**Six-axis robot arm with a gripper for concrete test cubes**

**Who and why**
- Concrete laboratories load hundreds of cubes a day into presses by hand. It is heavy, dirty work.
- Our dealers build the test cells. They also want to hang tools of their own on the same arm.

**What it must do**
- Grip 100 mm and 150 mm cubes, wet or dusty, on 6 bar air.
- Carry 80 kg at the flange, tool included, with its centre of mass 250 mm ahead of the flange and 150 mm to the side.
- Reach at least 2.2 m from the swivel axis to the wrist centre, over at least 300° of swivel.
- Speeds: 160°/s on the three main axes, 220°/s on wrist roll and bend, 320°/s on twist.
- Put a cube back in the same place within ±0.5 mm.

**What it must fit**
- Tool face to ISO 9409-1-100-6-M8.
- The dealer's cabinet: six 400 V servo outputs, 30 A continuous at most.
- A concrete floor. Everything standing or lying on it stays within 1.2 × 1.2 m.
- At most 1,200 kg with floor mounting and gripper.

**Conditions and safety**
- Indoors, among wet grit and cement dust.
- Hard stops on the three main axes must catch the rated load at full speed with the drives dead.

**Service**
- A dealer's fitter changes the wrist on site in two hours, without setting any gears.

**Business**
- 300 a year.
- Cost to make: under €30,000 without the cabinet.
- We are machine builders with our own machining shop. All new tooling together may cost €90,000, and two fitters build each arm.

## Design

**What hangs on each axis**

I start at the flange. The load's centre of mass lies 250 mm ahead of the flange and 150 mm aside. With the flange 215 mm from the wrist centre, the lever is √(465² + 150²) = 489 mm, so roll and bend must each hold 80 × 9.81 × 0.489 = 383 N·m. Twist holds 118 N·m.

For reach I take a 900 mm lower arm and a 1,300 mm forearm set 220 mm above the elbow, on a shoulder 280 mm out from the swivel. Stretched, the load alone puts 80 × 9.81 × 2.71 = 2.1 kN·m on the shoulder. With the links I estimate 4.77 kN·m there and just under 2.2 kN·m at the elbow. The cabinet gives 30 A, so I can't simply buy a bigger shoulder motor. Weight beyond the shoulder decides the layout.

**Keeping weight off the shoulder**

Motors in the wrist would be the simplest drive. But moving the bend and twist motors, 7.5 kg each, from the elbow to the wrist adds about 15 × 9.81 × 1.2 = 177 N·m at the elbow. That passes the 2,200 N·m its reducer is rated for. So all three wrist motors sit above the elbow and drive through the forearm.

The same sum picks the metals. Every 10 kg at the elbow costs the shoulder 88 N·m, and it has about 130 to spare. Elbow housing, forearm, extension, wrist housing and wrist fork are therefore A356 aluminium. Below the elbow the lever is short, and iron is cheaper. Turret and lower arm are ductile iron, because they carry stop lugs and seats that should bend before they crack. The base is plain cast iron.

The lower arm is a hollow casting about 220 mm wide and 106 mm deep. At the shoulder's 12 kN·m peak its edges see roughly 26 MPa. A welded box would need its hubs, lugs and cable channel fitted and stress-relieved 300 times a year. Permanent moulds for eight castings would not fit in €90,000. Sand patterns should, and they ask for draft, rounded edges and 3 mm of stock on machined faces.

**Six reducers**

A planetary gearbox with 3 arcmin of play would let the wrist wander 2.2 mm at 2.5 m. I buy preloaded cycloidal reducers, whose own main bearings carry the joints.

- Swivel: 3 kW, 124:1, 1,880 N·m rated and 4,900 peak. Stretched and loaded, I estimate 1,440 kg·m², so full speed takes about 0.9 s.
- Shoulder: 5.5 kW, 35 N·m × 165 × 0.85 = 4,900 N·m, at 28 A.
- Elbow: 3 kW, 145:1, limited by its reducer to 2,200 N·m.
- Roll, bend and twist: 1.2 kW each, rated 433, 430 and 294 N·m.

Three motor sizes serve six axes, which helps the price. At 180°/s the shoulder motor turns at 30 × 165 = 4,950 rpm of its 5,000.

The swivel's main bearing sees about 6 kN·m at rest and is rated for 14. Its motor stands 165 mm off the axis and drives a hollow gear, so the cables can rise through the middle.

**Three drives through one forearm**

The roll drive is a tube with a 32 mm bore. The bend drive is a 29.9 mm tube inside it, and the twist drive a 12 mm shaft inside that. Counted as freely held in its two needle bearings, 678 mm apart, the thin shaft would whirl at about 3,200 rpm. It runs at 3,340 rpm at full twist speed. A small steady bearing halfway lifts the whirl to about 12,000.

In the wrist, bevel gears turn the bend drive into a reducer in the round cheek. Twist crosses the bend axis through bevels and two equal spur gears under the side cover. The spur gears are hobbed, case-hardened and ground. Bevels, bearings and seals are bought.

For the two-hour change, the wrist bolts to the extension with twelve M8 screws, a pilot and a pin. Both long shafts end in splines, and their sleeves stay on the wrist. It draws straight off, with its shimmed bevels untouched.

**Standing and stopping**

Without anchors, a ballast block could fill the 1.2 m square, 0.6 m from centre to edge. Against the shoulder's peak the whole would then need 12,000 / (9.81 × 0.6) = 2.0 t, and I am allowed 1.2 t. So the arm stands on a 50 mm steel plate, 800 × 720 mm, held by four M20 anchors that each clamp it onto a packer. Their pull on the concrete, at that peak and in a crash, is to be worked out.

The stops are harder. At full speed and rated load I estimate 7.1 kJ at the swivel, 6.3 at the shoulder and 2.1 at the elbow. The swivel meets a sleeved 40 mm post in a steel plate. The post yields, and both are then replaced. Shoulder and elbow meet solid polyurethane blocks backed by the castings.

**Holding a cube**

A 150 mm cube weighs 8.1 kg. Each jaw has two 32 mm cylinders with 16 mm rods: 2 × 603 mm² × 0.6 MPa = 724 N. With 15% lost and dusty rubber at a friction of 0.35, the two pads hold 431 N, over five times the cube's weight. The pads sit 218 mm from the gripper's centre, so the grip makes 158 N·m. Two rods 68 mm apart should not carry that, so each jaw rides on a rail carriage rated for 200 N·m. The pads hang 38 mm below the rods, which adds 28 N·m about another axis; the carriage's life under both is still to be calculated. The jaws travel from 96 to 158 mm.

Only air holds the cube, so a burst hose would drop it. A pilot-operated check valve, bolted straight onto the gripper's ports, therefore traps the closing pressure until release air opens it; how long it holds is to be tested. A screw underneath vents it, which fitters do only with the jaws empty.

**Cables, grease and grit**

The harness twists over 460 mm standing on the swivel axis: 165° / 0.46 m = 359° per metre, where its cables bear 410. It then follows the lower arm's channel to the four upper motors. Air and gripper signals run outside in a conduit, which slides in two holders and is clamped in three. Lip seals close the moving joints, O-rings and sealant the fixed ones. Every gear room has a grease inlet, and some share an outlet.

**Building it**

One fitter builds the wrist and forearm on the bench. The other joins base, swivel reducer and turret, then hoists on the lower arm and elbow. The forearm bolts on, the wrist plugs in, and the harness follows as one piece with its connector plate, before the last two motors and the gripper. Pins in reamed holes set the zeros, so the reducers need no dowels.

**Against the brief**

- Cubes of 100 and 150 mm on 6 bar: met at rest for dusty ones, with 4 mm beside each face of the large one. Dusty pads slip beyond 431 / 8.1 = 53 m/s², gravity included; if the arm's fastest moves exceed that, the grip must grow. The grip on wet cubes at full acceleration is to be tested.
- 80 kg at the stated offset: not shown. It is held at rest only by my estimate of the links' weight. Bend keeps 47 N·m for the wrist's own weight. The shoulder has less than 3% in hand and the elbow almost nothing, so the links must be weighed piece by piece and lightened if they exceed it, and hot duty at full stretch needs a test.
- Reach: met, 2,498 mm. Swivel: met, 330°.
- Speeds: met as top speeds, at 180, 255 and 370°/s. Lifting the full load that fast is to be tested, once the torque curves are checked: at full stretch even 160°/s asks 4,770 × 2.79 / 0.85 = 15.7 kW of the 5.5 kW shoulder motor.
- ±0.5 mm: to be tested.
- Tool face: met, six M8 on a 100 mm circle with a 63 mm pilot, open to dealers' own tools. Cabinet: met, six motors, 28 A of 30 at most.
- Floor: met for all that is fixed, about 0.8 × 0.9 m. The conduit's loop widens that to 1.0 m as laid; how far it wanders as the arm swivels is to be tested.
- Mass: met, with about 940 kg as drawn and 1,030 kg allowed for.
- Grit: to be tested.
- Hard stops: missed. Unbraked, they catch the full 80 kg only up to about 80% of full speed, and the smaller front block at the shoulder and rear pad at the elbow catch less still. A full crash at the elbow would also overstress its aluminium housing, which is then replaced. Leaning forward, the arm meets the floor before its shoulder stop. Before the arm's release, all three axes need stops for at least their full 7.1, 6.3 and 2.1 kJ at both ends of the swing, soft enough at the elbow to spare the housing, and the forward shoulder stop must catch the lower arm above the floor. That costs some swing, of which the swivel has 30° to give; the sizes are to be worked out and crash-tested. The model still has the stops that fall short.
- Wrist change: no gears to set; the two hours are to be tested.
- 300 a year with two fitters: the processes suit it; the hours are to be tested.
- €30,000 and €90,000: not costed; suppliers' quotes must settle both before release. Sand castings, iron below the elbow and three motor sizes serve them.

Two limits go in the handbook. At the far ends of roll and twist the conduit bends tighter than it should, so the cell's program must stay short of them. The model still allows ±360° and ±450°; before release I must find the safe angles and limit the axes to them, or reroute the conduit. And the gripper's post and deck are sized for cubes, not for 80 kg.

design.py (build123d, millimetres) builds the pieces and their assembly, and ends with product, the parts list, where each made piece names the folder of its shop programs. Its other words: bodies: what moves as one, the first standing still; joins: how the copies of a body hold; joints: a tree, each at 0 in the pose drawn; stops: copies that meet at the end of a range; couples: gears, screws, belts and cables; order: each copy with the way it comes from, and how far; show: about six seconds of the product at work; stands: false if it is held, hung or bolted down; mounted: what a wall, door or bench holds; yearly: how many are made in a year; spec: the ratings, loads, sizes and flows of such a product; drives: what moves each axis; tools: tool points with their payload; harnesses: wires and cables with their ends, holds and runs, cut to length; tolerances: datums, sizes and fits that matter, by piece. Part 1 of 5:

FILE: design.py
import functools
import math
from collections import namedtuple

from build123d import *


# ---------------------------------------------------------------- Ways of stating sizes

WAYS = {"+X": (1, 0, 0), "-X": (-1, 0, 0), "+Y": (0, 1, 0), "-Y": (0, -1, 0), "+Z": (0, 0, 1), "-Z": (0, 0, -1)}
PITCH = {3: 0.5, 4: 0.7, 5: 0.8, 6: 1, 8: 1.25, 10: 1.5, 12: 1.75, 16: 2, 20: 2.5}  # ISO 261
CLEAR = {3: 3.4, 4: 4.5, 5: 5.5, 6: 6.6, 8: 9, 10: 11, 12: 13.5, 16: 17.5, 20: 22}  # ISO 273, medium
HEAD = {3: (5.5, 2.5), 4: (7, 3), 5: (8.5, 4), 6: (10, 5), 8: (13, 6), 10: (16, 8), 12: (18, 10), 16: (24, 14), 20: (30, 17)}  # ISO 4762
STOCK, DRAFT, CAST_EDGE = 3, 1.5, 2  # on sand castings
EDGE, LEAD_IN = 0.5, 0.8  # chamfers of turned and milled edges, and of milled seats
SHEET_EDGE = 0.3  # what the deburring brush takes off the edges of sheet that is too large to tumble
SEAL_LEAD = (2.2, 6)  # depth and length of the taper that opens a lip seal, DIN 3760
SEAT_FIT, HOUSING_FIT = 0.01, 0.015  # ball bearings: k5 and N7
PRESS_FIT, SHRINK_FIT, SLIP_FIT, END_FLOAT = 0.03, 0.07, 0.04, 0.3
SEAT_CLOSURE = 0.03  # what the J1 wheel's shrink fit takes off the bearing seat beside it
LIGHT_FIT = 0.015  # small keyed gears; all wrist gears go on at 140 C, under their tempering heat
GROOVE_PLAY, GROWTH = 0.1, 0.5  # beside a circlip; beside the floating bearing of a long shaft
KEYWAY_PLAY = 0.07  # the gears on the motors slide over their keys (DIN 6885, D10); the axial screw then clamps them
LEAST_BORE = 12  # smaller holes stay as drilled
ZERO_PIN = 8
CENTRE = ((0, 0),)

# A machined feature. It is cut from the side "way" and starts at "level" on that axis; "at" lists its places in the other two coordinates.
# One that lies askew stands in a "frame" of its own, and is made in a jig. "sunk" is the diameter of its countersink.
Cut = namedtuple("Cut", "kind way level d depth at cored hole pitch drilled angle frame sunk", defaults=(CENTRE, False, 0, 0, 0, 140, Location(), 0))
Teeth = namedtuple("Teeth", "module count start end")
# A turned piece. outside, inside: (diameter, z where it ends); leads: the edges that enter a lip seal; key: the one in its bore, if not the small one.
Round = namedtuple("Round", "start outside inside teeth keys leads key splines", defaults=((), (), (), (), None, ()))
Reducer = namedtuple("Reducer", "d spigot carrier length flange case_m case_holes out_m out_holes bore cranks crank_d ring ratio")
Motor = namedtuple("Motor", "frame pilot circle m shaft shaft_length key tap body brake encoder socket")
Bevel = namedtuple("Bevel", "module count mate width bore hub back")
Clamp = namedtuple("Clamp", "bore length height span flare", defaults=(0,))  # flare: how far a bell mouth reaches into the bore
Block = namedtuple("Block", "length width height holes")
Socket = namedtuple("Socket", "flange window holes")
Circlip = namedtuple("Circlip", "groove outside width")
Washer = namedtuple("Washer", "bore outside height")


def faced(way, level, size, at=CENTRE, hole=0, stock=STOCK):
    """A flat face on a round (diameter) or oblong (two sizes) pad."""
    return Cut("face", way, level, size, stock, at, hole=hole)


def seat(way, level, d, depth, at=CENTRE, cored=False, hole=0):
    """A close bore with a lead-in; "hole" is the opening that its floor already has."""
    return Cut("seat", way, level, d, depth, at, cored, hole)


def bearing_seat(way, level, d, *rest, **words):
    return seat(way, level, d - HOUSING_FIT, *rest, **words)


def gland(way, level, size, at=CENTRE):
    """A step round a bore, in which a flange squeezes an O-ring (bore, cord) by a fifth."""
    return pocket(way, level, size[0] + 2.6 * size[1], 0.8 * size[1], at, hole=size[0])


def grease_way(way, level, at, length):
    return tapped(way, level, PLUG_M, PLUG_LENGTH + 4, (at,), PLUG_PITCH)._replace(drilled=length, angle=118)


def pocket(way, level, d, depth, at=CENTRE, cored=False, hole=0):
    return Cut("pocket", way, level, d, depth, at, cored, hole)


def broken_rim(way, level, d, at=CENTRE):
    """A chamfer on the mouth of a wide recess."""
    return Cut("rim", way, level, d, 10, at)


def drilled(way, level, d, depth, at):
    return Cut("drill", way, level, d, depth, at)


def reamed(way, level, d, depth, at, beyond=2):
    return Cut("ream", way, level, d, depth, at, drilled=depth + beyond)


def zero_holes(way, level, depth, *at):
    """An axis stands at its zero when a service pin goes through both its links."""
    return reamed(way, level, ZERO_PIN, depth, at)


def gauge_holes(way, level, depth, *at):
    """An axis stands at its zero when the three pins of a gauge bar go into its two links."""
    return reamed(way, level, ZERO_PIN, depth, at, beyond=0)


def tapped(way, level, m, depth, at, pitch=0):
    return Cut("tap", way, level, m, depth, at, pitch=pitch or PITCH[m], drilled=depth + math.ceil(2 * (pitch or PITCH[m])))


def polar(r, angle, about=(0, 0)):
    return (about[0] + r * math.cos(math.radians(angle)), about[1] + r * math.sin(math.radians(angle)))


def ring(d, count, about=(0, 0)):
    """A bolt circle that straddles the axes."""
    return tuple(polar(d / 2, 360 * (k + 0.5) / count, about) for k in range(count))


def clusters(*rows):
    """Three groups of holes, on the posts of a reducer's carrier. rows: (radius, holes, degrees between them)."""
    return tuple(polar(r, post + step * (k - (n - 1) / 2)) for post in (0, 120, 240) for r, n, step in rows for k in range(n))


def grid(du, dv, about=(0, 0)):
    return tuple(dict.fromkeys((about[0] + i * du / 2, about[1] + j * dv / 2) for i in (-1, 1) for j in (-1, 1)))


def moved(points, to=(0, 0), turn=0):
    return tuple(polar(math.hypot(u, v), math.degrees(math.atan2(v, u)) + turn, to) for u, v in points)


def both_sides(*points):
    return tuple((side * u, v) for u, v in points for side in (-1, 1))


def tip_d(teeth):
    return teeth.module * (teeth.count + 2)


def minor_d(spline):
    return spline.module * (spline.count - 1)


def centres(a, b):
    return a.module * (a.count + b.count) / 2


def spot(way, level, at=(0, 0)):
    """The place at "level" on an axis and "at" across it, with its z toward "way"."""
    point = list(at)
    point.insert("XYZ".index(way[1]), level)
    return Plane(tuple(point), x_dir=(0, 0, 1) if way[1] == "X" else (1, 0, 0), z_dir=WAYS[way]).location


def mouths(cut):
    return [cut.frame * spot(cut.way, cut.level, at) for at in cut.at]


# ---------------------------------------------------------------- Links and pose

SHOULDER_X, SHOULDER_Z, ARM_LENGTH, ELBOW_OFFSET, FOREARM_LENGTH, FLANGE_X = 280, 540, 900, 220, 1300, 215
HEADING, LEAN, DIP = -20, 17, 11.5  # the arm's plane from +x, the lower arm back from upright, the forearm below level
BEND = 90 - DIP  # the flange looks straight down
SHOULDER, ELBOW, ROLL_AXIS = (SHOULDER_X, SHOULDER_Z), (0, ARM_LENGTH), (0, ELBOW_OFFSET)
OUTPUT_Y = -105  # where the lower arm meets its two reducers

# ---------------------------------------------------------------- Bought drives

# Keys to DIN 6885, by shaft: width, height, depth in the shaft, depth in the hub. Thin-walled shafts take the small key.
KEYS = {19: (6, 6, 3.5, 2.8), 28: (8, 7, 4, 3.3), 35: (10, 8, 5, 3.3)}
SMALL_KEY, KEY_LENGTH = (4, 4, 2.5, 1.8), 14
LARGE = Motor(180, 114.3, 200, 12, 35, 70, 45, 8, 175, 55, 40, 40)
MEDIUM = Motor(130, 110, 145, 8, 28, 55, 32, 8, 150, 46, 32, 28)
SMALL = Motor(100, 95, 115, 8, 19, 40, 20, 6, 135, 34, 30, 21)
MOTOR_FLANGE, MOTOR_PILOT, GEAR_GAP, CHIP_ROOM = 14, 4, 10, 4
BEARINGS = {"6000": (10, 26, 8), "6701": (12, 18, 4), "6001": (12, 28, 8), "6002": (15, 32, 9), "6305": (25, 62, 17), "6906": (30, 47, 9),
            "6006": (30, 55, 13), "6007": (35, 62, 14), "6909": (45, 68, 12), "6812": (60, 78, 10), "6818": (90, 115, 13)}  # ISO 15
NEEDLE, END_CAP = (12, 19, 16), (55, 6)
SWIVEL_SEAL, ROLL_SEAL, TUBE_SEAL, CHEEK_SEAL = (75, 100, 10), (52, 62, 8), (29.9, 62, 10), (65, 85, 8)  # track, seat, width
LARGE_RING, MEDIUM_RING, SMALL_RING, DECK_RING, TUBE_RING, ROLL_RING = (115, 2), (110, 2), (95, 1.5), (90, 2), (75, 2), (80, 2)
DRAIN_RING, CARTRIDGE_RING = (10, 2), (61.8, 2)
OUTER_CLIP, MIDDLE_CLIP, INNER_CLIP = Circlip(42.5, 51, 1.75), Circlip(23.9, 29.9, 1.2), Circlip(11.5, 14, 1)  # DIN 471; the last has no lugs
SUN_CLIP = Circlip(13.4, 17.6, 1)  # DIN 471; keeps the input gears of J5 and J6 against their shoulders
BORE_CLIP = Circlip(65, 54, 2)  # DIN 472
TWIST_SPRING, WAVE_T, WAVE_BITE = Washer(52, 61, 3), 0.5, 0.2  # wave spring, at its fitted height
LOCKNUT, LOCKNUT_PITCH, THRUST_WASHER = Washer(30, 45, 9), 1.5, Washer(12.2, 24, 1.5)

# A reducer's z runs from its output face to its input side.
R1 = Reducer(396, 330, 306, 102, (30, 60), 12, ring(364, 16), 16, clusters((125, 3, 22)), ((78, 67), (104, 69), (115, 102)), (85, 100), 62, (70, 3), 35)
R2 = Reducer(325, 284, 253, 137, (35, 75), 12, ring(304, 16), 12, clusters((102, 6, 12), (82, 2, 15)), ((42, 90), (58, 137)), (4, 24), 84, (85, 3), 165)
R3 = Reducer(250, 210, 188, 104, (28, 58), 10, ring(230, 16), 12, clusters((82, 4, 17), (63, 2, 20)), ((34, 66), (48, 104)), (4, 22), 62, (68, 3), 145)
R4 = Reducer(186, 152, 142, 80, (42, 62), 8, ring(169, 12), 8, ring(126, 12), ((34, 60), (66, 80)), (64, 78), 32, (70, 2), 53)
R5 = Reducer(166, 136, 124, 56, (26, 44), 6, ring(151, 12), 8, clusters((53.5, 3, 20)), ((32, 9), (27, 36), (35, 56)), (42, 54), 36, (18, 2), 46)
R6 = Reducer(140, 112, 98, 55, (15, 31), 6, ring(126, 12), 8, clusters((40, 2, 24)), ((20, 16), (26, 25), (35, 55)), (30, 42), 26, (39, 2), 41)
DRAIN_D, DRAIN_AT = 8, (-136, 0)  # where spent grease leaves the output face of the J1 reducer
BEND_PINION, BEND_WHEEL = Bevel(2, 25, 44, 12, 28, 40, 67), Bevel(2, 44, 25, 12, 14, 30, 47)
TWIST_PINION, TWIST_WHEEL = Bevel(2, 20, 23, 10, 11, 24, 35), Bevel(2, 23, 20, 10, 11, 24, 35)
PINION_LIP, PINION_KEYWAY, WHEEL_DISH = (24, 37), 47, (60, 24)  # the J5 pinion's keyway ends behind its teeth; its wheel is dished round the J6 pinion
BEVEL_PLAY = 0.03  # off each tooth
# Each bevel gear is set to its mate by a shim, chosen in steps of 0.05. Those of the cross shafts lie under the cartridges.
BEND_PINION_SHIM, BEND_WHEEL_SHIM, TWIST_PINION_SHIM, TWIST_WHEEL_SHIM = Washer(45, 55, 1), Washer(14, 20, 1), Washer(11, 17, 2), Washer(19, 26, 1)  # DIN 988
CARTRIDGE_SHIM, END_WASHER = Washer(66, 88, 1), Washer(5.3, 20, 2)

# ---------------------------------------------------------------- Gears and shafts

J1_PINION, J1_WHEEL, J1_SUN = Teeth(2.5, 29, 47, 69), Teeth(2.5, 103, 305, 323), Teeth(2, 55, 275, 290)
J2_SUN, J3_SUN = Teeth(2, 17, 151, 171), Teeth(1.5, 18, 113, 131)
J4_PINION, J4_WHEEL, J4_SUN = Teeth(1.5, 60, 71, 88), Teeth(1.5, 116, 252, 268), Teeth(1.5, 40, 660, 678)
J5_PINION, J5_WHEEL, J5_SUN = Teeth(1.5, 36, 51, 67), Teeth(1.5, 46, 232, 246), Teeth(1, 30, 86, 104)
J6_PINION, J6_WHEEL, J6_SUN = Teeth(1.5, 36, 31, 47), Teeth(1.5, 46, 212, 226), Teeth(1, 30, 151, 169)
SIDE_TEETH = Teeth(1.5, 60, 87, 100)
LAY_X = centres(SIDE_TEETH, SIDE_TEETH)


def motor_gear(motor, outside, teeth, head_at=None):
    """A gear that caps a motor's shaft. An axial screw draws it home; its head may be sunk to "head_at"."""
    end = outside[-1][1]
    screw = ((CLEAR[motor.tap], head_at), (HEAD[motor.tap][0] + 1, end)) if head_at else ((CLEAR[motor.tap], end),)
    chip_room = (math.ceil(motor.shaft + 2 * KEYS[motor.shaft][3]), motor.shaft_length)
    return Round(GEAR_GAP, outside, ((motor.shaft, motor.shaft_length - CHIP_ROOM), chip_room, *screw), (teeth,), key=KEYS[motor.shaft])


J1_GEAR = motor_gear(MEDIUM, ((46, 47), (tip_d(J1_PINION), 69)), J1_PINION)
J2_GEAR = motor_gear(LARGE, ((54, 80), (28, 151), (tip_d(J2_SUN), 171)), J2_SUN)
J3_GEAR = motor_gear(MEDIUM, ((44, 65), (22, 113), (tip_d(J3_SUN), 131)), J3_SUN)
J4_GEAR = motor_gear(SMALL, ((34, J4_PINION.start), (tip_d(J4_PINION), J4_PINION.end)), J4_PINION, 78)
J5_GEAR = motor_gear(SMALL, ((34, J5_PINION.start), (tip_d(J5_PINION), J5_PINION.end)), J5_PINION, 58)
J6_GEAR = motor_gear(SMALL, ((34, J6_PINION.start), (tip_d(J6_PINION), J6_PINION.end)), J6_PINION)
CENTRE_GEAR = Round(259, ((90 + SEAT_FIT, 272), (97, 275), (tip_d(J1_SUN), 290), (100, 300), (112, 305), (100 + SHRINK_FIT, 323), (97, 326),
                          (90 + SEAT_FIT + SEAT_CLOSURE, 339)), ((80, 339),), (J1_SUN,), (314,))
SWIVEL_WHEEL = Round(305, ((tip_d(J1_WHEEL), 323),), ((100, 323),), (J1_WHEEL,))
GUARD_TUBE = Round(154, ((110, 160), (75 - SLIP_FIT, 366)), ((67, 366),), leads=(366,))
ROLL_WHEEL = Round(252, ((tip_d(J4_WHEEL), 268), (60, 278), (52, 280)), ((47 - HOUSING_FIT, 261), (42, 280)), (J4_WHEEL,))  # carries the middle shaft's rear bearing
BEND_SPUR = Round(232, ((tip_d(J5_WHEEL), 246), (42, 250)), ((28, 250),), (J5_WHEEL,))
# The J6 wheel's rear hub only spaces it from its bearing, and the keyway runs open through it.
TWIST_SPUR = Round(208, ((15, 212), (tip_d(J6_WHEEL), 226), (24, 230)), ((NEEDLE[0] - 0.02, 230),), (J6_WHEEL,))  # its shaft is ground to one size, so the bore gives the fit
SIDE_GEAR = Round(84, ((20, 87), (tip_d(SIDE_TEETH), 100), (24, 102.5)), ((14, 102.5),), (SIDE_TEETH,))
PULLER_HOLES = grid(0, 48)
SIDE_GEAR_CUTS, TWIST_SPUR_CUTS = ({"puller threads": tapped("+Z", teeth.end, 6, teeth.end - teeth.start + 2, PULLER_HOLES)} for teeth in (SIDE_TEETH, J6_WHEEL))
SIDE_GEAR_CUTS["web holes"] = drilled("+Z", SIDE_TEETH.end, 18, SIDE_TEETH.end - SIDE_TEETH.start + 1, grid(48, 28))
# On no shaft is a gear's seat larger than the bearings that pass over it.
OUTER_SHAFT = Round(262, ((42 + PRESS_FIT, 280), (45 + SEAT_FIT, 292), (ROLL_SEAL[0], 634), (45 + SEAT_FIT, 660), (42 + PRESS_FIT, 678)),
                    ((32, 678),), keys=(271, 669), leads=(292,))
# The wrist unplugs at its flange: the two long shafts end in splines, and the sleeves that take them stay on the wrist's pinion shafts.
PLUG_X, PLUG_GAP, SPLINE_PLAY, HOB_ROOM = 986, 2, 0.03, 6
MIDDLE_SPLINE, INNER_SPLINE = Teeth(0.5, 47, 970, PLUG_X), Teeth(0.5, 23, 966, PLUG_X)
BEND_SPLINE, TWIST_SPLINE = (spline._replace(start=PLUG_X + PLUG_GAP, end=1002) for spline in (MIDDLE_SPLINE, INNER_SPLINE))
BEND_SLEEVE, TWIST_SLEEVE = (Round(spline.start + PLUG_GAP, ((d, BEND_SPLINE.end),), ((minor_d(spline), BEND_SPLINE.end),))
                             for d, spline in ((28, MIDDLE_SPLINE), (16, INNER_SPLINE)))  # the inner one enters first
NEEDLES_X, NEEDLE_SEAT, TUBE_BORE = (252, 930, 1020, 1217), NEEDLE[1] - HOUSING_FIT, 18
LOCATING_X, STEADY_X, WRIST_BEARING_X, PINION_BEARING_X, TUBE_END_X = 942, 600, 1023, 1220, 1255
LOCATING_END = LOCATING_X + BEARINGS["6305"][2]
# The middle shaft is located by a ball bearing in the extension, and slides in its rear one.
MIDDLE_SHAFT = Round(232, ((28 + PRESS_FIT, 250), (30 - SEAT_FIT, 264), (TUBE_SEAL[0], 934), (25 - SEAT_FIT, 963), (22, MIDDLE_SPLINE.start), (tip_d(MIDDLE_SPLINE), PLUG_X)),
                     ((NEEDLE_SEAT, NEEDLES_X[0] + NEEDLE[2]), (TUBE_BORE, NEEDLES_X[1]), (NEEDLE_SEAT, PLUG_X)), keys=(241,), leads=(934,), splines=(MIDDLE_SPLINE,))
# The inner shaft is located by its wheel, between the rear bearing and a thrust washer. A steady bearing halfway along lifts its whirling speed to 12,000 rpm.
INNER_SHAFT = Round(200, ((NEEDLE[0], INNER_SPLINE.start - HOB_ROOM), (10, INNER_SPLINE.start), (NEEDLE[0], PLUG_X)), keys=(221,), splines=(INNER_SPLINE,))
INNER_SHAFT_CUTS = {"thread that draws the wheel on": tapped("-Z", INNER_SHAFT.start, 5, 9, CENTRE)}
# A locknut sets the J5 pinion shaft's two bearings to 0.04 of end play, cold. The J6 pinion shaft is located by a ball bearing in the J5 pinion.
BEND_STUB = Round(BEND_SPLINE.start, ((tip_d(BEND_SPLINE), BEND_SPLINE.end), (22, 1011), (LOCKNUT.bore, 1021), (27, 1025), (30 - SEAT_FIT, PINION_BEARING_X),
                                      (30 + SEAT_FIT, 1233), (28 + PRESS_FIT, TUBE_END_X)),
                  ((NEEDLE_SEAT, NEEDLES_X[2] + NEEDLE[2]), (TUBE_BORE, NEEDLES_X[3]), (NEEDLE_SEAT, TUBE_END_X)), keys=(1243,), splines=(BEND_SPLINE,))
TWIST_STUB = Round(TWIST_SPLINE.start, ((NEEDLE[0], TWIST_SPLINE.end), (10, TWIST_SPLINE.end + HOB_ROOM), (NEEDLE[0], 1263), (11 + LIGHT_FIT, 1283)),
                   keys=(1274,), splines=(TWIST_SPLINE,))
OUTER_CLIP_X, MIDDLE_CLIPS_X, STUB_CLIP_X = 646, (LOCATING_X - MIDDLE_CLIP.width, LOCATING_END), TUBE_END_X - INNER_CLIP.width
STEADY_CLIPS_X = (STEADY_X - INNER_CLIP.width, STEADY_X + BEARINGS["6701"][2])
BEND_SHAFT = Round(26, ((14 + LIGHT_FIT, 48), (15 + SEAT_FIT, 57), (19, 86), (14 + LIGHT_FIT, 113), (10 + SEAT_FIT, 121)), keys=(37, 95))
CROSS_SHAFT = Round(17, ((11 + LIGHT_FIT, 35), (19, 38), (15 + SEAT_FIT, 84), (14 + LIGHT_FIT, 102)), keys=(26, 93))
CROSS_SHAFT_CUTS = {"gear screw": tapped("+Z", CROSS_SHAFT.outside[-1][1], 5, 12, CENTRE)}  # draws the side gear on, and clamps both inner rings
SPACER = Round(47, ((19, 75),), ((15.2, 75),))
TWIST_SHAFT = Round(107, ((11 + LIGHT_FIT, 125), (35 + SEAT_FIT, 139), (41, 141), (19, J6_SUN.start), (14 + LIGHT_FIT, 172), (10 + SEAT_FIT, 180)), keys=(116, 160))

# ---------------------------------------------------------------- Cable holders and stops

TRUNK_CLAMP, ARM_CLAMP = Clamp(26.9, 71, 58, 52), Clamp(22, 59, 46, 40)  # screw spacing of DIN 3015 groups 5 and 4; bored a little under their bundles
TRUNK_GUIDE = Clamp(45, 86, 66, 66)  # group 6; the trunk turns freely in it
CLAMP_WIDTH, CLAMP_SINK = 30, 8
SADDLE, SADDLE_FLOOR, SADDLE_SLOT = (16, 22, 11), 3, (9, 1.6)  # for cable ties
HOSE_CLAMP, HOSE_GUIDE = Clamp(26, 62, 48, 46, 8), Clamp(32, 62, 48, 46, 13)  # the clamp bites into the conduit's ribs; in the guide it slides
BRACKET_T, BRACKET_REACH, BRACKET_TAIL, BRACKET_SPAN = 6, 56, 9, 15
BRACKET_CUTS = {"holder screws": tapped("+Z", BRACKET_T, 6, BRACKET_T + 2, grid(HOSE_CLAMP.span, 0, (BRACKET_REACH, 0)))}
# The stops of J2 and J3 are solid polyurethane, backed over their whole face by the casting. They are replaced after a crash.
# Leaning forward, the arm meets the floor before its block.
REAR_BLOCK, FRONT_BLOCK, ELBOW_BLOCK = Block(70, 80, 80, grid(0, 44)), Block(46, 64, 75, grid(0, 32)), Block(70, 50, 40, grid(36, 0))
STOP_PAD, BLOCK_FLOOR = Block(40, 50, 24, grid(0, 28)), 5  # behind J3
PLUG_M, PLUG_PITCH, PLUG_LENGTH, NIPPLE_LENGTH = 10, 1, 8, 5.5  # grease plugs, DIN 906, and nipples, DIN 71412

# ---------------------------------------------------------------- Floor plate, guard and base (z from the foot)

PLATE, PACKER, SEAT_WIDTH, SEAT_DEPTH = (800, 720, 50), (60, 90, 12), 460, 2
ANCHORS_AT, FLOOR_CLAMP, FLOOR_ANGLE = grid(390, 610), (340, -322), 15
PACKERS_AT = grid(620, 670) + ANCHORS_AT  # each anchor clamps the plate onto a packer
FOOT, FOOT_T, DRUM_D, DRUM_TOP, BASE_WALL = 448, 32, 412, 185, 22
DECK_UNDER, J1_OUTPUT_Z, DECK_TOP, DECK_PAD = 160, 190, 194, 336
BOX_WIDTH, BOX_FACE, BOX_TOP, BOX_SWEEP = 304, -348, 246, 243
MOUTH_WIDTH, MOUTH_Z, MOUTH_BACK, BASE_EARTH_AT = 256, (30, 218), -BOX_SWEEP - 18, (-90, 190)
FOOT_HOLES, FOOT_DOWELS = grid(396, 290) + grid(376, 396), both_sides((120, 200))
PANEL, PANEL_Z = (296, 228, 6), 126
PANEL_HOLES = grid(278, 208, (0, PANEL_Z)) + grid(278, 0, (0, PANEL_Z))
# The J1 stop is a post welded through a steel plate. In a crash it yields; both are then replaced.
STOP_T, STOP_WIDTH, STOP_HOLES, J1_BUFFER = 20, 294, both_sides((88, -322), (124, -290)), ((0, -282),)
POST_D, BUFFER = 40, Washer(39, 52, 26)
STOP_POST = Round(0, ((POST_D, STOP_T + BUFFER.height),))
DRUM_FLANK, DRAIN_Z = DRUM_D / 2 - 3, 169
GUARD_WIDTH, GUARD_H, GUARD_Y, GUARD_T, GUARD_R = 464, 200, (-500, -200), 3, 25
GUARD_FOOT, GUARD_STEP, GUARD_NOTCH = 30, (-366, 64), (316, -385)
GUARD_ANCHORS, GUARD_DOOR = grid(GUARD_WIDTH + 38, 80, (0, -435)), (300, 165)  # the controller's three cables run straight out of the door

PLATE_CUTS = {
    "seat": faced("+Z", 0, (SEAT_WIDTH, PLATE[1] + 40), stock=SEAT_DEPTH),  # flat within 0.2, once the packers are welded on
    "foot screws": tapped("+Z", 0, 20, 36, FOOT_HOLES),  # these also take the eyebolts that lift the plate
    "foot dowels": reamed("+Z", 0, 12, 20, FOOT_DOWELS, beyond=0),
    "anchor holes": drilled("+Z", 0, CLEAR[20], PLATE[2] + 1, ANCHORS_AT)._replace(sunk=24),
    "hose clamp": tapped("+Z", SEAT_DEPTH, 6, 15, moved(grid(0, HOSE_CLAMP.span), FLOOR_CLAMP, FLOOR_ANGLE)),
}
PLATE_EDGES = (("+Z", 0), ("+Z", SEAT_DEPTH))  # the faces whose edges are broken
BASE_CUTS = {
    "foot": faced("-Z", 0, (FOOT + 2, FOOT / 2 - BOX_FACE), ((0, (FOOT / 2 + BOX_FACE) / 2),)),
    "deck underside": pocket("-Z", DECK_UNDER - STOCK, 284, STOCK, hole=69),
    "tube gland": gland("-Z", DECK_UNDER, TUBE_RING),
    "carrier screws": drilled("-Z", DECK_UNDER, CLEAR[16], 35, R1.out_holes),
    "tube screws": tapped("-Z", DECK_UNDER, 6, 13, ring(94, 4)),
    "foot screws": drilled("-Z", 0, CLEAR[20], FOOT_T + 2, FOOT_HOLES),
    "foot dowels": reamed("-Z", 0, 12, FOOT_T + 2, FOOT_DOWELS),
    "deck": faced("+Z", DECK_TOP, DECK_PAD, hole=R1.carrier - 10),
    "carrier pilot": seat("+Z", DECK_TOP, R1.carrier, DECK_TOP - J1_OUTPUT_Z, cored=True, hole=69),
    "tube pilot": seat("+Z", J1_OUTPUT_Z, 75, 36, cored=True, hole=75),
    "carrier gland": gland("+Z", J1_OUTPUT_Z, DECK_RING),
    "drain gland": gland("+Z", J1_OUTPUT_Z, DRAIN_RING, (DRAIN_AT,)),
    "drain": drilled("+Z", J1_OUTPUT_Z, DRAIN_D, J1_OUTPUT_Z - DRAIN_Z, (DRAIN_AT,)),
    "foot spot faces": pocket("+Z", FOOT_T, 36, 2, FOOT_HOLES),
    "box top": faced("+Z", BOX_TOP, (BOX_WIDTH, 170), ((0, -270),)),
    "stop screws": tapped("+Z", BOX_TOP, 16, 36, STOP_HOLES),
    "box face": faced("-Y", BOX_FACE, (BOX_WIDTH + 14, 260), ((0, 123),)),
    "panel screws": tapped("-Y", BOX_FACE, 6, 13, PANEL_HOLES),
}
BASE_JIG_CUTS = {
    "J1 grease out": grease_way("-X", 1 - DRUM_FLANK, (0, DRAIN_Z), DRUM_FLANK + DRAIN_AT[0] + DRAIN_D / 2),
    "J1 zero": gauge_holes("+Y", DRUM_FLANK, 12, (0, 125), (0, 165)),
    "earth screw": tapped("-Y", MOUTH_BACK, 5, 10, (BASE_EARTH_AT,)),
}
BASE_EDGES = (("+Z", BOX_TOP), ("-Y", BOX_FACE))
TUBE_CUTS = {"screws": drilled("-Z", GUARD_TUBE.start, CLEAR[6], 7, BASE_CUTS["tube screws"].at)}
STOP_CUTS = {"screws": drilled("+Z", STOP_T, CLEAR[16], STOP_T + 1, STOP_HOLES)}

# On the connector plate, as (x, z)
SOCKET_H, SOCKET_BACK = 28, 11
SOCKET_6B, SOCKET_10B = Socket((43, 80), (35, 52), (32, 70)), Socket((43, 93), (35, 65), (32, 83))  # heavy-duty bulkhead housings, upright
SOCKET_PITCH, SOCKET_Z = 90, 74
SOCKETS_AT = ((SOCKET_10B, (0, SOCKET_Z)), (SOCKET_6B, (SOCKET_PITCH, SOCKET_Z)), (SOCKET_6B, (-SOCKET_PITCH, SOCKET_Z)))  # J1 to J3 motors, signals, J4 to J6 motors
EARTHS_AT, PANEL_FACE = ((45, 130), (-45, 130), (-112, 130)), BOX_FACE - PANEL[2]  # main socket, wrist socket, strap to the base
HATCH, HATCH_COVER, HATCH_AT = (236, 68), (262, 82), (0, 183)  # the board and the battery come out on this cover, over the guard's roof
HATCH_HOLES = grid(248, 44, HATCH_AT)
BOARD, BOARD_AT, BOARD_HOLES, STANDOFF_H = (170, 56, 1.6), (30, HATCH_AT[1]), grid(160, 46) + grid(0, 46), 15
BATTERY, BATTERY_AT, BATTERY_SPAN = (56, 40, 20), (-87, HATCH_AT[1]), 50
SHELF_WIDTH, SHELF_LENGTH, SHELF_Z, SHELF_LEG, SHELF_T, SHELF_CLAMP_Y = 116, 205, 37, 36, 6, -162
SHELF_HOLES, SHELF_NOTCH = grid(SOCKET_PITCH, 0, (0, 64)), (56, 30)  # its two legs stand between the sockets
SHELF_CUTS = {"clamp screws": tapped("+Z", SHELF_Z + SHELF_T, 6, SHELF_T + 2, grid(TRUNK_CLAMP.span, 0, (0, SHELF_CLAMP_Y)))}
PANEL_CUTS = {
    "socket screws": tapped("+Y", BOX_FACE, 4, PANEL[2] + 2, sum((grid(*socket.holes, at) for socket, at in SOCKETS_AT), ())),
    "cover screws": tapped("+Y", BOX_FACE, 4, PANEL[2] + 2, HATCH_HOLES),
    "shelf screws": tapped("+Y", BOX_FACE, 6, PANEL[2] + 2, SHELF_HOLES),
    "earth screws": tapped("+Y", BOX_FACE, 5, PANEL[2] + 2, EARTHS_AT),
}
HATCH_CUTS = {
    "battery screws": tapped("+Y", PANEL_FACE, 4, PANEL[2] + 2, grid(0, BATTERY_SPAN, BATTERY_AT)),
    "standoffs": tapped("+Y", PANEL_FACE, 3, PANEL[2] + 2, moved(BOARD_HOLES, BOARD_AT)),
}

# ---------------------------------------------------------------- Turret (x toward the shoulder, z from the foot)

SKIRT_R, SKIRT_Z, SKIRT_WALL, J1_SEAT_Z, J1_MOTOR_Z = 235, (195, 300), 22, 250, 372
SKIRT_INNER, BARREL_MOUTH = SKIRT_R - 8 - SKIRT_WALL, R2.d + 10
GEAR_ROOM_D, GEAR_ROOM_Z, GEAR_ROOM_TOP = 284, 295, 326
TURRET_TOP = ((176, 310), (160, 346), (0, 362))  # ledge and dome, as (radius, z)
J1_MOTOR_ANGLE, J1_PORTS = 135, ((-105, -15), (20, 112))
J1_MOTOR = polar(centres(J1_PINION, J1_WHEEL), J1_MOTOR_ANGLE)
BARREL_R, BARREL_Y, J2_SEAT_Y, J2_MOTOR_Y = 186, (-96, 62), OUTPUT_Y + R2.flange[1], 70
NECK, NECK_Y = ((66, 300), (104, 560), (420, 440), (232, 296), (218, 215), (150, 215)), (-78, 54)
NECK_HOLLOW = ((100, 365), (170, 352), (182, 314), (222, 314), (300, 375), (118, 480))  # open to the far side
FENCE, FENCE_Y = ((-150, 290), (-140, 428), (0, 448), (130, 500), (130, 290)), (-84, -58)
SWIVEL_LUG, SWIVEL_LUG_Y = ((215, 269), (295, 269), (295, 352), (215, 310)), (-32, 32)
# The lower arm's flank meets the rear block 86 degrees back, and its lug meets the front block 137 degrees forward.
PLINTH, PLINTH_Z, REAR_BLOCK_AT = ((-37, -60), (-37, -202), (53, -202), (53, -60)), 365, (8, -152)
ABUTMENT_X, ABUTMENT_Z, FRONT_BLOCK_AT = 222, (296, 348), (-138, 322)
ABUTMENT = ((ABUTMENT_X, -40), (ABUTMENT_X, -178), (170, -178), (40, -124), (40, -40))
BLOCK_SEATS = {"rear": spot("+Z", PLINTH_Z, REAR_BLOCK_AT), "front": spot("+X", ABUTMENT_X, FRONT_BLOCK_AT)}
HOIST_ANGLES, HOIST_Z = (60, 120, 240, 300), 263  # threads in the skirt for the hoist rings that lift the robot
RISER_Z, LEDGE_CLAMP, LEDGE_ANGLE, LEDGE_Z = 412, (-150, -140), -50, 322
REAR_CLAMP, REAR_ANGLE, GUIDE_BOSS = (30, 194), 155, (92, 56)
MAST_Z, MAST_T, MAST_WIDTH, MAST_ROOT, MAST_TIP = 630, 6, 40, 184, -40  # holds the trunk on the J1 axis
MAST_FOOT, MAST_HOLES = (30, 535), ((170, 550), (170, 585))
MAST_CUTS = {"clamp screws": tapped("-X", TRUNK_CLAMP.height / 2, 6, MAST_T + 2, grid(TRUNK_CLAMP.span, 0, (0, MAST_Z)))}
J2_ZERO = polar(175.5, 7)  # from the shoulder, with the lower arm upright

TURRET_CUTS = {
    "skirt": faced("-Z", SKIRT_Z[0], 2 * SKIRT_R - 12, hole=404),
    "skirt's mouth": broken_rim("-Z", SKIRT_Z[0], 2 * SKIRT_INNER),
    "J1 flange seat": pocket("-Z", J1_SEAT_Z - STOCK, R1.d + 5, STOCK, hole=R1.spigot - 2 * STOCK),
    "J1 spigot": seat("-Z", J1_SEAT_Z, R1.spigot, GEAR_ROOM_Z - J1_SEAT_Z, cored=True, hole=GEAR_ROOM_D - 2 * STOCK),
    "J1 gear room": pocket("-Z", GEAR_ROOM_Z, GEAR_ROOM_D, GEAR_ROOM_TOP - GEAR_ROOM_Z, cored=True, hole=109),
    "centre bearing": seat("-Z", GEAR_ROOM_TOP, 115, 13 + END_FLOAT, cored=True, hole=94),
    "centre seal": seat("-Z", GEAR_ROOM_TOP + 13 + END_FLOAT, SWIVEL_SEAL[1], 11 - END_FLOAT, cored=True, hole=80),
    "J1 case screws": tapped("-Z", J1_SEAT_Z, 12, 24, R1.case_holes),
    "J1 motor pad": faced("+Z", J1_MOTOR_Z, 182, (J1_MOTOR,)),
    "J1 pinion room": pocket("+Z", J1_MOTOR_Z, 84, 79, (J1_MOTOR,), cored=True),
    "J1 motor pilot": seat("+Z", J1_MOTOR_Z, MEDIUM.pilot, 5, (J1_MOTOR,), hole=84),
    "J1 motor gland": gland("+Z", J1_MOTOR_Z, MEDIUM_RING, (J1_MOTOR,)),
    "J1 motor screws": tapped("+Z", J1_MOTOR_Z, 8, 19, moved(ring(MEDIUM.circle, 4), J1_MOTOR, J1_MOTOR_ANGLE)),
    "J1 grease seats": pocket("+Z", 356, 20, 8, J1_PORTS),
    "J1 grease ports": tapped("+Z", 348, PLUG_M, 24, J1_PORTS, PLUG_PITCH),
    "clamp pads": pocket("+Z", LEDGE_Z + 24, 78, 24, (LEDGE_CLAMP, REAR_CLAMP)),
    "rear clamp": tapped("+Z", LEDGE_Z, 6, 15, moved(grid(0, TRUNK_CLAMP.span), REAR_CLAMP, REAR_ANGLE)),
    "ledge clamp": tapped("+Z", LEDGE_Z, 6, 15, moved(grid(0, ARM_CLAMP.span), LEDGE_CLAMP, LEDGE_ANGLE)),
    "barrel's mouth": broken_rim("-Y", BARREL_Y[0], BARREL_MOUTH, (SHOULDER,)),
    "J2 flange seat": pocket("-Y", J2_SEAT_Y - STOCK, R2.d + 3, STOCK, (SHOULDER,), hole=R2.spigot - 2 * STOCK),
    "J2 spigot": seat("-Y", J2_SEAT_Y, R2.spigot, 65, (SHOULDER,), True, 108),
    "J2 case screws": tapped("-Y", J2_SEAT_Y, 12, 24, moved(R2.case_holes, SHOULDER)),
    "riser guide ways": pocket("-Y", FENCE_Y[0], 10, 35, grid(TRUNK_GUIDE.span, 0, (0, RISER_Z))),
    "riser guide": tapped("-Y", FENCE_Y[0] + 35, 6, 19, grid(TRUNK_GUIDE.span, 0, (0, RISER_Z))),
    "J2 zero pad": pocket("-Y", BARREL_Y[0], 20, 4, moved((J2_ZERO,), SHOULDER)),
    "J2 zero": zero_holes("-Y", BARREL_Y[0] + 4, 12, *moved((J2_ZERO,), SHOULDER)),
    "J2 motor pad": faced("+Y", J2_MOTOR_Y, 270, (SHOULDER,), hole=108),
    "J2 motor pilot": seat("+Y", J2_MOTOR_Y, LARGE.pilot, 42, (SHOULDER,), True, LARGE.pilot),
    "J2 motor gland": gland("+Y", J2_MOTOR_Y, LARGE_RING, (SHOULDER,)),
    "J2 motor screws": tapped("+Y", J2_MOTOR_Y, 12, 24, ring(LARGE.circle, 4, SHOULDER)),
    "J2 grease in": tapped("+Y", J2_MOTOR_Y, PLUG_M, 37, (polar(115, 90, SHOULDER),), PLUG_PITCH),
    "mast screws": tapped("+Y", J2_MOTOR_Y, 8, 14, MAST_HOLES),
}
TURRET_EDGES = (("-Z", SKIRT_Z[0]), ("+Z", J1_MOTOR_Z), ("+Y", J2_MOTOR_Y))
TURRET_JIG_CUTS = {
    **{f"hoist ring at {angle}": tapped("+X", SKIRT_R - 2, 16, 26, ((0, HOIST_Z),))._replace(frame=Rot(0, 0, angle), sunk=21) for angle in HOIST_ANGLES},
    "J1 zero": gauge_holes("+X", SKIRT_R - 5, 12, (0, 220)),  # over the base's two holes
    "rear block": tapped("+Z", 0, 6, 14, REAR_BLOCK.holes)._replace(frame=BLOCK_SEATS["rear"]),
    "front block": tapped("+Z", 0, 6, 14, FRONT_BLOCK.holes)._replace(frame=BLOCK_SEATS["front"]),
}

# ---------------------------------------------------------------- Lower arm (z from the shoulder to the elbow)

HUB_R, TOP_R, ARM_HALF, ARM_RIM, ARM_WALL = 153, 120, 110, 30, 14
ARM_PAD_Y, ARM_INNER_Y, ARM_PARTING_Y, BOLT_SEAT_Y, CHANNEL_Y, ARM_OUTER_Y = -101, -112, -140, -185, -195, -218
ARM_WINDOWS, WINDOW = ((0, 290), (0, 630)), (130, 80)  # core openings on the inner side
GREASE_ROOMS = ((132, (0, 0)), (100, ELBOW))
SHOULDER_LUG, HUB_LUG = ((95, 160), (135, 172), (158, 232), (95, 262)), ((120, -45), (192, 5), (186, 40), (110, 75))
ELBOW_LUG, LUG_Y, LUG_INNER_Y = ((-90, 660), (-182, 738), (-150, 778), (-90, 800)), -160, ARM_INNER_Y - 4
J3_ZERO, J3_ZERO_ANGLE = polar(160, -20), 45  # on the elbow housing; the pin goes in with J3 at this angle
J2_SCREW_SEAT, J3_SCREW_SEAT = 230, 192
J2_CLOCK, J3_CLOCK = 90, 90  # where one cluster of screws lies on each hub
BUNDLE_CLAMPS_AT, ARM_GUIDE_AT, ARM_EARTH_AT, CLAMP_PAD_Y = ((-14, 205), (0, 620)), (-18, 300), (-39, 300), -198

ARM_CUTS = {
    "shoulder pad": faced("+Y", ARM_PAD_Y, 280, hole=120),
    "elbow pad": faced("+Y", ARM_PAD_Y, 215, (ELBOW,), hole=90),
    "J2 pilot": seat("+Y", ARM_PAD_Y, R2.carrier, 4, hole=120),
    "J3 pilot": seat("+Y", ARM_PAD_Y, R3.carrier, 4, (ELBOW,), hole=88),
    "J3 zero": zero_holes("+Y", ARM_INNER_Y, 8, *moved((J3_ZERO,), ELBOW, -J3_ZERO_ANGLE)),
    "J2 screw seat": pocket("-Y", CHANNEL_Y, J2_SCREW_SEAT, 10, cored=True),
    "J3 screw seat": pocket("-Y", ARM_OUTER_Y, J3_SCREW_SEAT, 33, (ELBOW,), True),
    "J2 screw seat's rim": broken_rim("-Y", CHANNEL_Y, J2_SCREW_SEAT),
    "J3 screw seat's rim": broken_rim("-Y", ARM_OUTER_Y, J3_SCREW_SEAT, (ELBOW,)),
    "J2 screws": drilled("-Y", BOLT_SEAT_Y, CLEAR[12], 81, moved(R2.out_holes, turn=J2_CLOCK)),
    "J3 screws": drilled("-Y", BOLT_SEAT_Y, CLEAR[12], 81, moved(R3.out_holes, ELBOW, J3_CLOCK)),
    "grease out": tapped("-Y", BOLT_SEAT_Y, PLUG_M, 15, tuple(at for _, at in GREASE_ROOMS), PLUG_PITCH),  # of J2 and J3
    "J2 zero": zero_holes("-Y", LUG_Y, 46, J2_ZERO),
    "clamp pads": pocket("-Y", CLAMP_PAD_Y - STOCK, 74, STOCK, (*BUNDLE_CLAMPS_AT, ARM_GUIDE_AT)),
    "clamp screws": tapped("-Y", CLAMP_PAD_Y, 6, 20, sum((grid(ARM_CLAMP.span, 0, at) for at in BUNDLE_CLAMPS_AT), ())),
    "earth screw": tapped("-Y", CLAMP_PAD_Y, 5, 10, (ARM_EARTH_AT,)),
    "guide screws": tapped("-Y", CLAMP_PAD_Y, 6, 20, grid(0, BRACKET_SPAN, ARM_GUIDE_AT)),
}
ARM_EDGES = (("+Y", ARM_PAD_Y), ("+Y", ARM_INNER_Y), ("-Y", CLAMP_PAD_Y))

# ---------------------------------------------------------------- Elbow housing and forearm (x from the elbow toward the wrist)

J3_SEAT_Y, J3_MOTOR_Y, J3_MOTOR_CLOCK, ELBOW_R, WEB_Y = OUTPUT_Y + R3.flange[1], 30, 135, 127, (-42, 24)
CASE_REAR, CASE_FLOOR, CASE_FRONT, FORE_FLANGE = 180, 208, 272, 292
ROLL_MOTOR = (0, ELBOW_OFFSET + centres(J4_PINION, J4_WHEEL))
SIDE_MOTOR_ANGLE = 63  # from straight above the forearm's axis
BEND_MOTOR, TWIST_MOTOR = (polar(centres(J5_PINION, J5_WHEEL), 90 + side * SIDE_MOTOR_ANGLE, ROLL_AXIS) for side in (1, -1))
WRIST_MOTORS = (ROLL_MOTOR, BEND_MOTOR, TWIST_MOTOR)
CASE_R, CASE_SHOULDER, CASE_CROWN, CASE_TOP = 118, (113, 305), (58, 408), 414
CASE_HOLES = both_sides((101, 255), (98, 183), (86, 320), (66, 352), (52, 129), (26, 118))
CASE_DOWELS = both_sides((105, 228))
BELLY = ((55, -112), (195, -35), (271, 100))  # the arc under the web
WEB_RECESSES = (((140, 45), (140, -38), (182, -10), (208, 36)), ((128, 72), (162, 66), (162, 134), (92, 122)))
# The web's upper edge flares out to the gear case's flanks, and carries the forearm's pull past its rear wall. (x, lowest z, highest z, near y, far y)
FLARE = ((56, 128, 150, -34, 16), (CASE_REAR + 4, 152, 188, -82, 82))
KEEL = (136, 65.5, 76, 160)  # length, width, lowest and highest z of the web's filleted root
# The lower arm's flank meets the block under the stop lug at 76.5 degrees, and its lug meets the pad on the back at -181.5.
STOP_LUG_HEEL, STOP_LUG_DIP, STOP_LUG_SLOPE, STOP_LUG_Y, STOPS_Y = (172, 109), 13.5, 50, -174, -143
STOP_LUG = (STOP_LUG_HEEL, polar(101, -STOP_LUG_DIP, STOP_LUG_HEEL), polar(153, STOP_LUG_SLOPE, STOP_LUG_HEEL))
STOP_LUG_ROOF = ((STOP_LUG_Y - 10, 130), (STOP_LUG_Y - 10, 240), (-90, 240))
STOP_LUG_AT = Pos(STOP_LUG_HEEL[0], 0, STOP_LUG_HEEL[1])
BLOCK_SEATS |= {"elbow": STOP_LUG_AT * Rot(0, STOP_LUG_DIP, 0) * Rot(-DRAFT, 0, 0) * spot("-Z", 0, (56, STOPS_Y)),
                "pad": STOP_LUG_AT * Rot(0, -STOP_LUG_SLOPE, 0) * Rot(DRAFT, 0, 0) * Pos(34, STOPS_Y)}
NIPPLES_AT, NIPPLE_Y = ((228, 250), (252, 282)), -113
J4_ROOM_X, GEAR_PLAY = 248, 3.5  # the walls beside the teeth are machined
CASE_CLAMP, CASE_CLAMP_Y, CASE_CLAMP_ANGLE = (231, 372), -100, 45
CROWN_SLOPE, FLANK_SLOPE = (math.degrees(math.atan2(*side)) for side in ((CASE_TOP - CASE_CROWN[1], CASE_CROWN[0]), (CASE_SHOULDER[1] - ELBOW_OFFSET, CASE_R - CASE_SHOULDER[0])))
SADDLES_AT = {  # the bundle runs along x
    "crown": Pos(205, 0, CASE_TOP) * Rot(CROWN_SLOPE, 0, 0) * Pos(0, -32) * Rot(0, 0, 180),
    "flank": Pos(215, CASE_R, ELBOW_OFFSET) * Rot(-FLANK_SLOPE, 0, 0) * Pos(0, -55) * Rot(0, 0, 90),
    "web": spot("+Y", WEB_Y[1], (56, 130)) * Rot(0, 0, 180),
}
BELL_X, BELL_R, J4_PORT_X, J4_OUTPUT_X = 680, 93, 652, 742
FOREARM_SKIN = ((88, 290), (73, 306), (68, 570), (BELL_R, 632), (BELL_R, BELL_X + STOCK))
FOREARM_ROOM = ((28, 255), (28, 312), (61, 326), (56, 570), (66, 600), (28, 618), (28, 700))
CLIP_AT, CLIP_Y = (618, 238), -97
USER_BOX, USER_BOX_AT, USER_BOX_SPAN = (84, 64, 28), (0, 358), 70

ELBOW_CUTS = {
    "J3 seat": faced("-Y", J3_SEAT_Y, 2 * ELBOW_R, hole=200),
    "J3 spigot": seat("-Y", J3_SEAT_Y, R3.spigot, 49, cored=True, hole=104),
    "J3 case screws": tapped("-Y", J3_SEAT_Y, 10, 23, R3.case_holes),
    "nipple seats": pocket("-Y", -CASE_R, 20, NIPPLE_Y + CASE_R, NIPPLES_AT),
    "nipples": grease_way("-Y", NIPPLE_Y, CENTRE[0], 52)._replace(at=NIPPLES_AT, angle=140),
    "clamp pad": faced("-Y", CASE_CLAMP_Y, 74, (CASE_CLAMP,)),
    "clamp": tapped("-Y", CASE_CLAMP_Y, 6, 15, moved(grid(0, ARM_CLAMP.span), CASE_CLAMP, CASE_CLAMP_ANGLE)),
    "J3 motor pad": faced("+Y", J3_MOTOR_Y, 210, hole=104),
    "J3 motor pilot": seat("+Y", J3_MOTOR_Y, MEDIUM.pilot, 35, cored=True, hole=MEDIUM.pilot),
    "J3 motor gland": gland("+Y", J3_MOTOR_Y, MEDIUM_RING),
    "J3 motor screws": tapped("+Y", J3_MOTOR_Y, 8, 19, moved(ring(MEDIUM.circle, 4), turn=J3_MOTOR_CLOCK)),
    "J3 grease in": tapped("+Y", J3_MOTOR_Y, PLUG_M, 30, (polar(85, J3_MOTOR_CLOCK + 90),), PLUG_PITCH),
    "J3 zero": zero_holes("+Y", WEB_Y[1], WEB_Y[1] - WEB_Y[0] + 2, J3_ZERO),
    "case front": faced("+X", CASE_FRONT, (2 * CASE_R + 2, 316), ((0, 258),)),
    "forearm screws": tapped("+X", CASE_FRONT, 10, 23, CASE_HOLES),
    "forearm dowels": reamed("+X", CASE_FRONT, 8, 12, CASE_DOWELS),
    "J4 wheel room": pocket("+X", CASE_FRONT, tip_d(J4_WHEEL) + 2 * GEAR_PLAY, CASE_FRONT - J4_ROOM_X, (ROLL_AXIS,), True, tip_d(J4_WHEEL)),
    "J4 pinion room": pocket("+X", CASE_FRONT, tip_d(J4_PINION) + 2 * GEAR_PLAY, CASE_FRONT - J4_ROOM_X, (ROLL_MOTOR,), True, 88),
    "bearing relief": pocket("+X", CASE_FLOOR, 22, 10, (ROLL_AXIS,)),
    "inner shaft bearing": bearing_seat("+X", CASE_FLOOR, 28, 8, (ROLL_AXIS,), hole=22),
    "motor face": faced("-X", CASE_REAR, (2 * CASE_R + 2, 220), ((0, 306),)),
    "J4 pinion way": pocket("-X", CASE_REAR, 94, J4_ROOM_X + 2 - CASE_REAR, (ROLL_MOTOR,), True, 94),
    "side pinion ways": pocket("-X", CASE_REAR, 66, J4_ROOM_X + 2 - CASE_REAR, WRIST_MOTORS[1:], True, 56),
    "motor pilots": seat("-X", CASE_REAR, SMALL.pilot, 5, WRIST_MOTORS, hole=62),
    "motor glands": gland("-X", CASE_REAR, SMALL_RING, WRIST_MOTORS),
    "motor screws": tapped("-X", CASE_REAR, 8, 13, sum((ring(SMALL.circle, 4, at) for at in WRIST_MOTORS), ()))._replace(drilled=15),
}
ELBOW_HUB_Y = WEB_Y[1] + 2
ELBOW_EDGES, ELBOW_RIMS = (("-Y", J3_SEAT_Y), ("-Y", CASE_CLAMP_Y), ("+Y", J3_MOTOR_Y), ("-X", CASE_REAR)), (("+X", CASE_FRONT), ("+Y", ELBOW_HUB_Y))
ELBOW_JIG_CUTS = {
    "elbow block": tapped("+Z", 0, 6, 14, ELBOW_BLOCK.holes)._replace(frame=BLOCK_SEATS["elbow"]),
    "stop pad": tapped("+Z", 0, 6, 14, STOP_PAD.holes)._replace(frame=BLOCK_SEATS["pad"]),
    **{f"{name} saddle": tapped("+Z", 0, 5, 11, CENTRE)._replace(frame=place) for name, place in SADDLES_AT.items()},
}
FLOATING_SEAT_X, REAR_SEAL_X = OUTER_SHAFT.outside[1][1] + GROWTH, 307
FOREARM_CUTS = {
    "flange": faced("-X", CASE_FRONT, (2 * CASE_R + 2, 316), ((0, 258),)),
    "rear bearing": seat("-X", CASE_FRONT, 68 + SEAT_FIT, FLOATING_SEAT_X - CASE_FRONT, (ROLL_AXIS,), True, 56),
    "rear seal": seat("-X", FLOATING_SEAT_X, ROLL_SEAL[1], REAR_SEAL_X - FLOATING_SEAT_X, (ROLL_AXIS,), hole=56),
    "screws": drilled("-X", CASE_FRONT, CLEAR[10], 21, CASE_HOLES),
    "dowels": reamed("-X", CASE_FRONT, 8, 10, CASE_DOWELS),
    "grease ports": tapped("-X", CASE_FRONT, PLUG_M, 23, both_sides((56, 303)), PLUG_PITCH),
    "bell": faced("+X", BELL_X, 188, (ROLL_AXIS,), hole=140),
    "J4 spigot": seat("+X", BELL_X, R4.spigot, 21, (ROLL_AXIS,), True, 62),
    "front bearing": bearing_seat("+X", BELL_X - 21, 68, 25, (ROLL_AXIS,), True, 56),
    "front seal": seat("+X", BELL_X - 46, ROLL_SEAL[1], 10, (ROLL_AXIS,), hole=56),
    "J4 case screws": tapped("+X", BELL_X, 8, 18, moved(R4.case_holes, ROLL_AXIS)),
    "clip pad": faced("-Y", CLIP_Y, 54, (CLIP_AT,)),
    "clip screws": tapped("-Y", CLIP_Y, 6, 13, grid(BRACKET_SPAN, 0, CLIP_AT)),
}
FOREARM_EDGES = (("-X", CASE_FRONT), ("+X", BELL_X), ("-Y", CLIP_Y))
FOREARM_JIG_CUTS = {
    "user box screws": tapped("+X", FORE_FLANGE, 5, 14, grid(0, USER_BOX_SPAN, USER_BOX_AT)),
    "J4 grease in": grease_way("-Z", ELBOW_OFFSET - BELL_R, (J4_PORT_X, 0), 61),
    "J4 zero": gauge_holes("+Z", ELBOW_OFFSET + BELL_R, 10, (644, 0), (670, 0)),
}

# The extension's own z is the forearm's x.
WRIST_JOINT_X, WRIST_JOINT_HOLES, WRIST_PIN_R, WRIST_PILOT, EXTENSION_FILLET = 1018, ring(128, 12), 64, 100, 3
ROLL_GLAND, TUBE_SEAL_X = gland("-Z", J4_OUTPUT_X, ROLL_RING), (758, 768)
EXTENSION_CORE, EXTENSION_ROOM = 56, 76
EXTENSION = Round(712, ((170, 762), (106, 992), (150, WRIST_JOINT_X), (WRIST_PILOT - SLIP_FIT, 1022)),
                  ((156, 736), (R4.carrier, J4_OUTPUT_X), (ROLL_GLAND.d, J4_OUTPUT_X + ROLL_GLAND.depth), (ROLL_RING[0], TUBE_SEAL_X[0]), (TUBE_SEAL[1], TUBE_SEAL_X[1]),
                   (EXTENSION_CORE, LOCATING_X), (BEARINGS["6305"][1], LOCATING_END + 6), (EXTENSION_ROOM, 1022)))
EXTENSION_BELLY = ((EXTENSION_CORE / 2 - 2, 771), (EXTENSION_ROOM / 2, 783), (EXTENSION_ROOM / 2, 926), (EXTENSION_CORE / 2 - 2, 938))
EXTENSION_CUTS = {
    "carrier screws": drilled("-Z", J4_OUTPUT_X, CLEAR[8], 21, R4.out_holes),
    "wrist screws": drilled("+Z", WRIST_JOINT_X, CLEAR[8], 27, WRIST_JOINT_HOLES),
    "wrist pin": gauge_holes("+Z", WRIST_JOINT_X, 12, (WRIST_PIN_R, 0)),
    "J4 grease out": grease_way("+Y", EXTENSION.outside[0][0] / 2, (0, 751), 47),  # between the reducer's output face and the seal
    "J4 zero": gauge_holes("+X", EXTENSION.outside[0][0] / 2, 10, (0, 752)),
}

# ---------------------------------------------------------------- Wrist (from its centre; the fork's x points to the flange)

WRIST_REAR, CAP_X, WRIST_Y, J5_OUTPUT_Y = WRIST_JOINT_X - FOREARM_LENGTH, 52, (-50, 52), 48
WRIST_TUBE = ((75, WRIST_REAR - STOCK), (75, -255), (51, -250), (46, -70), (45, 0), (35, 28), (31, CAP_X + 2 * STOCK))
WRIST_BARREL = ((49, WRIST_Y[0] - STOCK), (51, -10), (60, 16), (66, 30), (80, 42), (80, WRIST_Y[1] + STOCK))
WRIST_ROOM = ((22, WRIST_REAR - 15), (22, -258), (42, -240), (39, -112), (22, -92), (22, 70))
PINION_SEAT_X, CHEEK_BEARING_Y, J5_ZERO = PINION_BEARING_X - BEND_PINION_SHIM.height - FOREARM_LENGTH, (-41, -31), (-92.5, 0)
CHEEK_R, CHEEK_Y, J5_SEAT_Y = 100, (56, 116), J5_OUTPUT_Y + R5.flange[0]
SIDE_HALF, SIDE_CORNER, SIDE_Y, SIDE_FLOOR = 58, 22, (-104, -53), -76
NOSE = ((10, 66), (28, 80), (80, 119), (80, 190))
LAY_BOSS, BRIDGE_Y = ((37, SIDE_Y[1]), (37, -38), (33, -27), (29, -22), (26, -10), (23, -5)), 98
J6_PORT_X, NOSE_END, J6_OUTPUT_X = 141, 187, 197
J6_SEAT_X = J6_OUTPUT_X - R6.flange[1]
SIDE_AXES = ((0, 0), (LAY_X, 0))
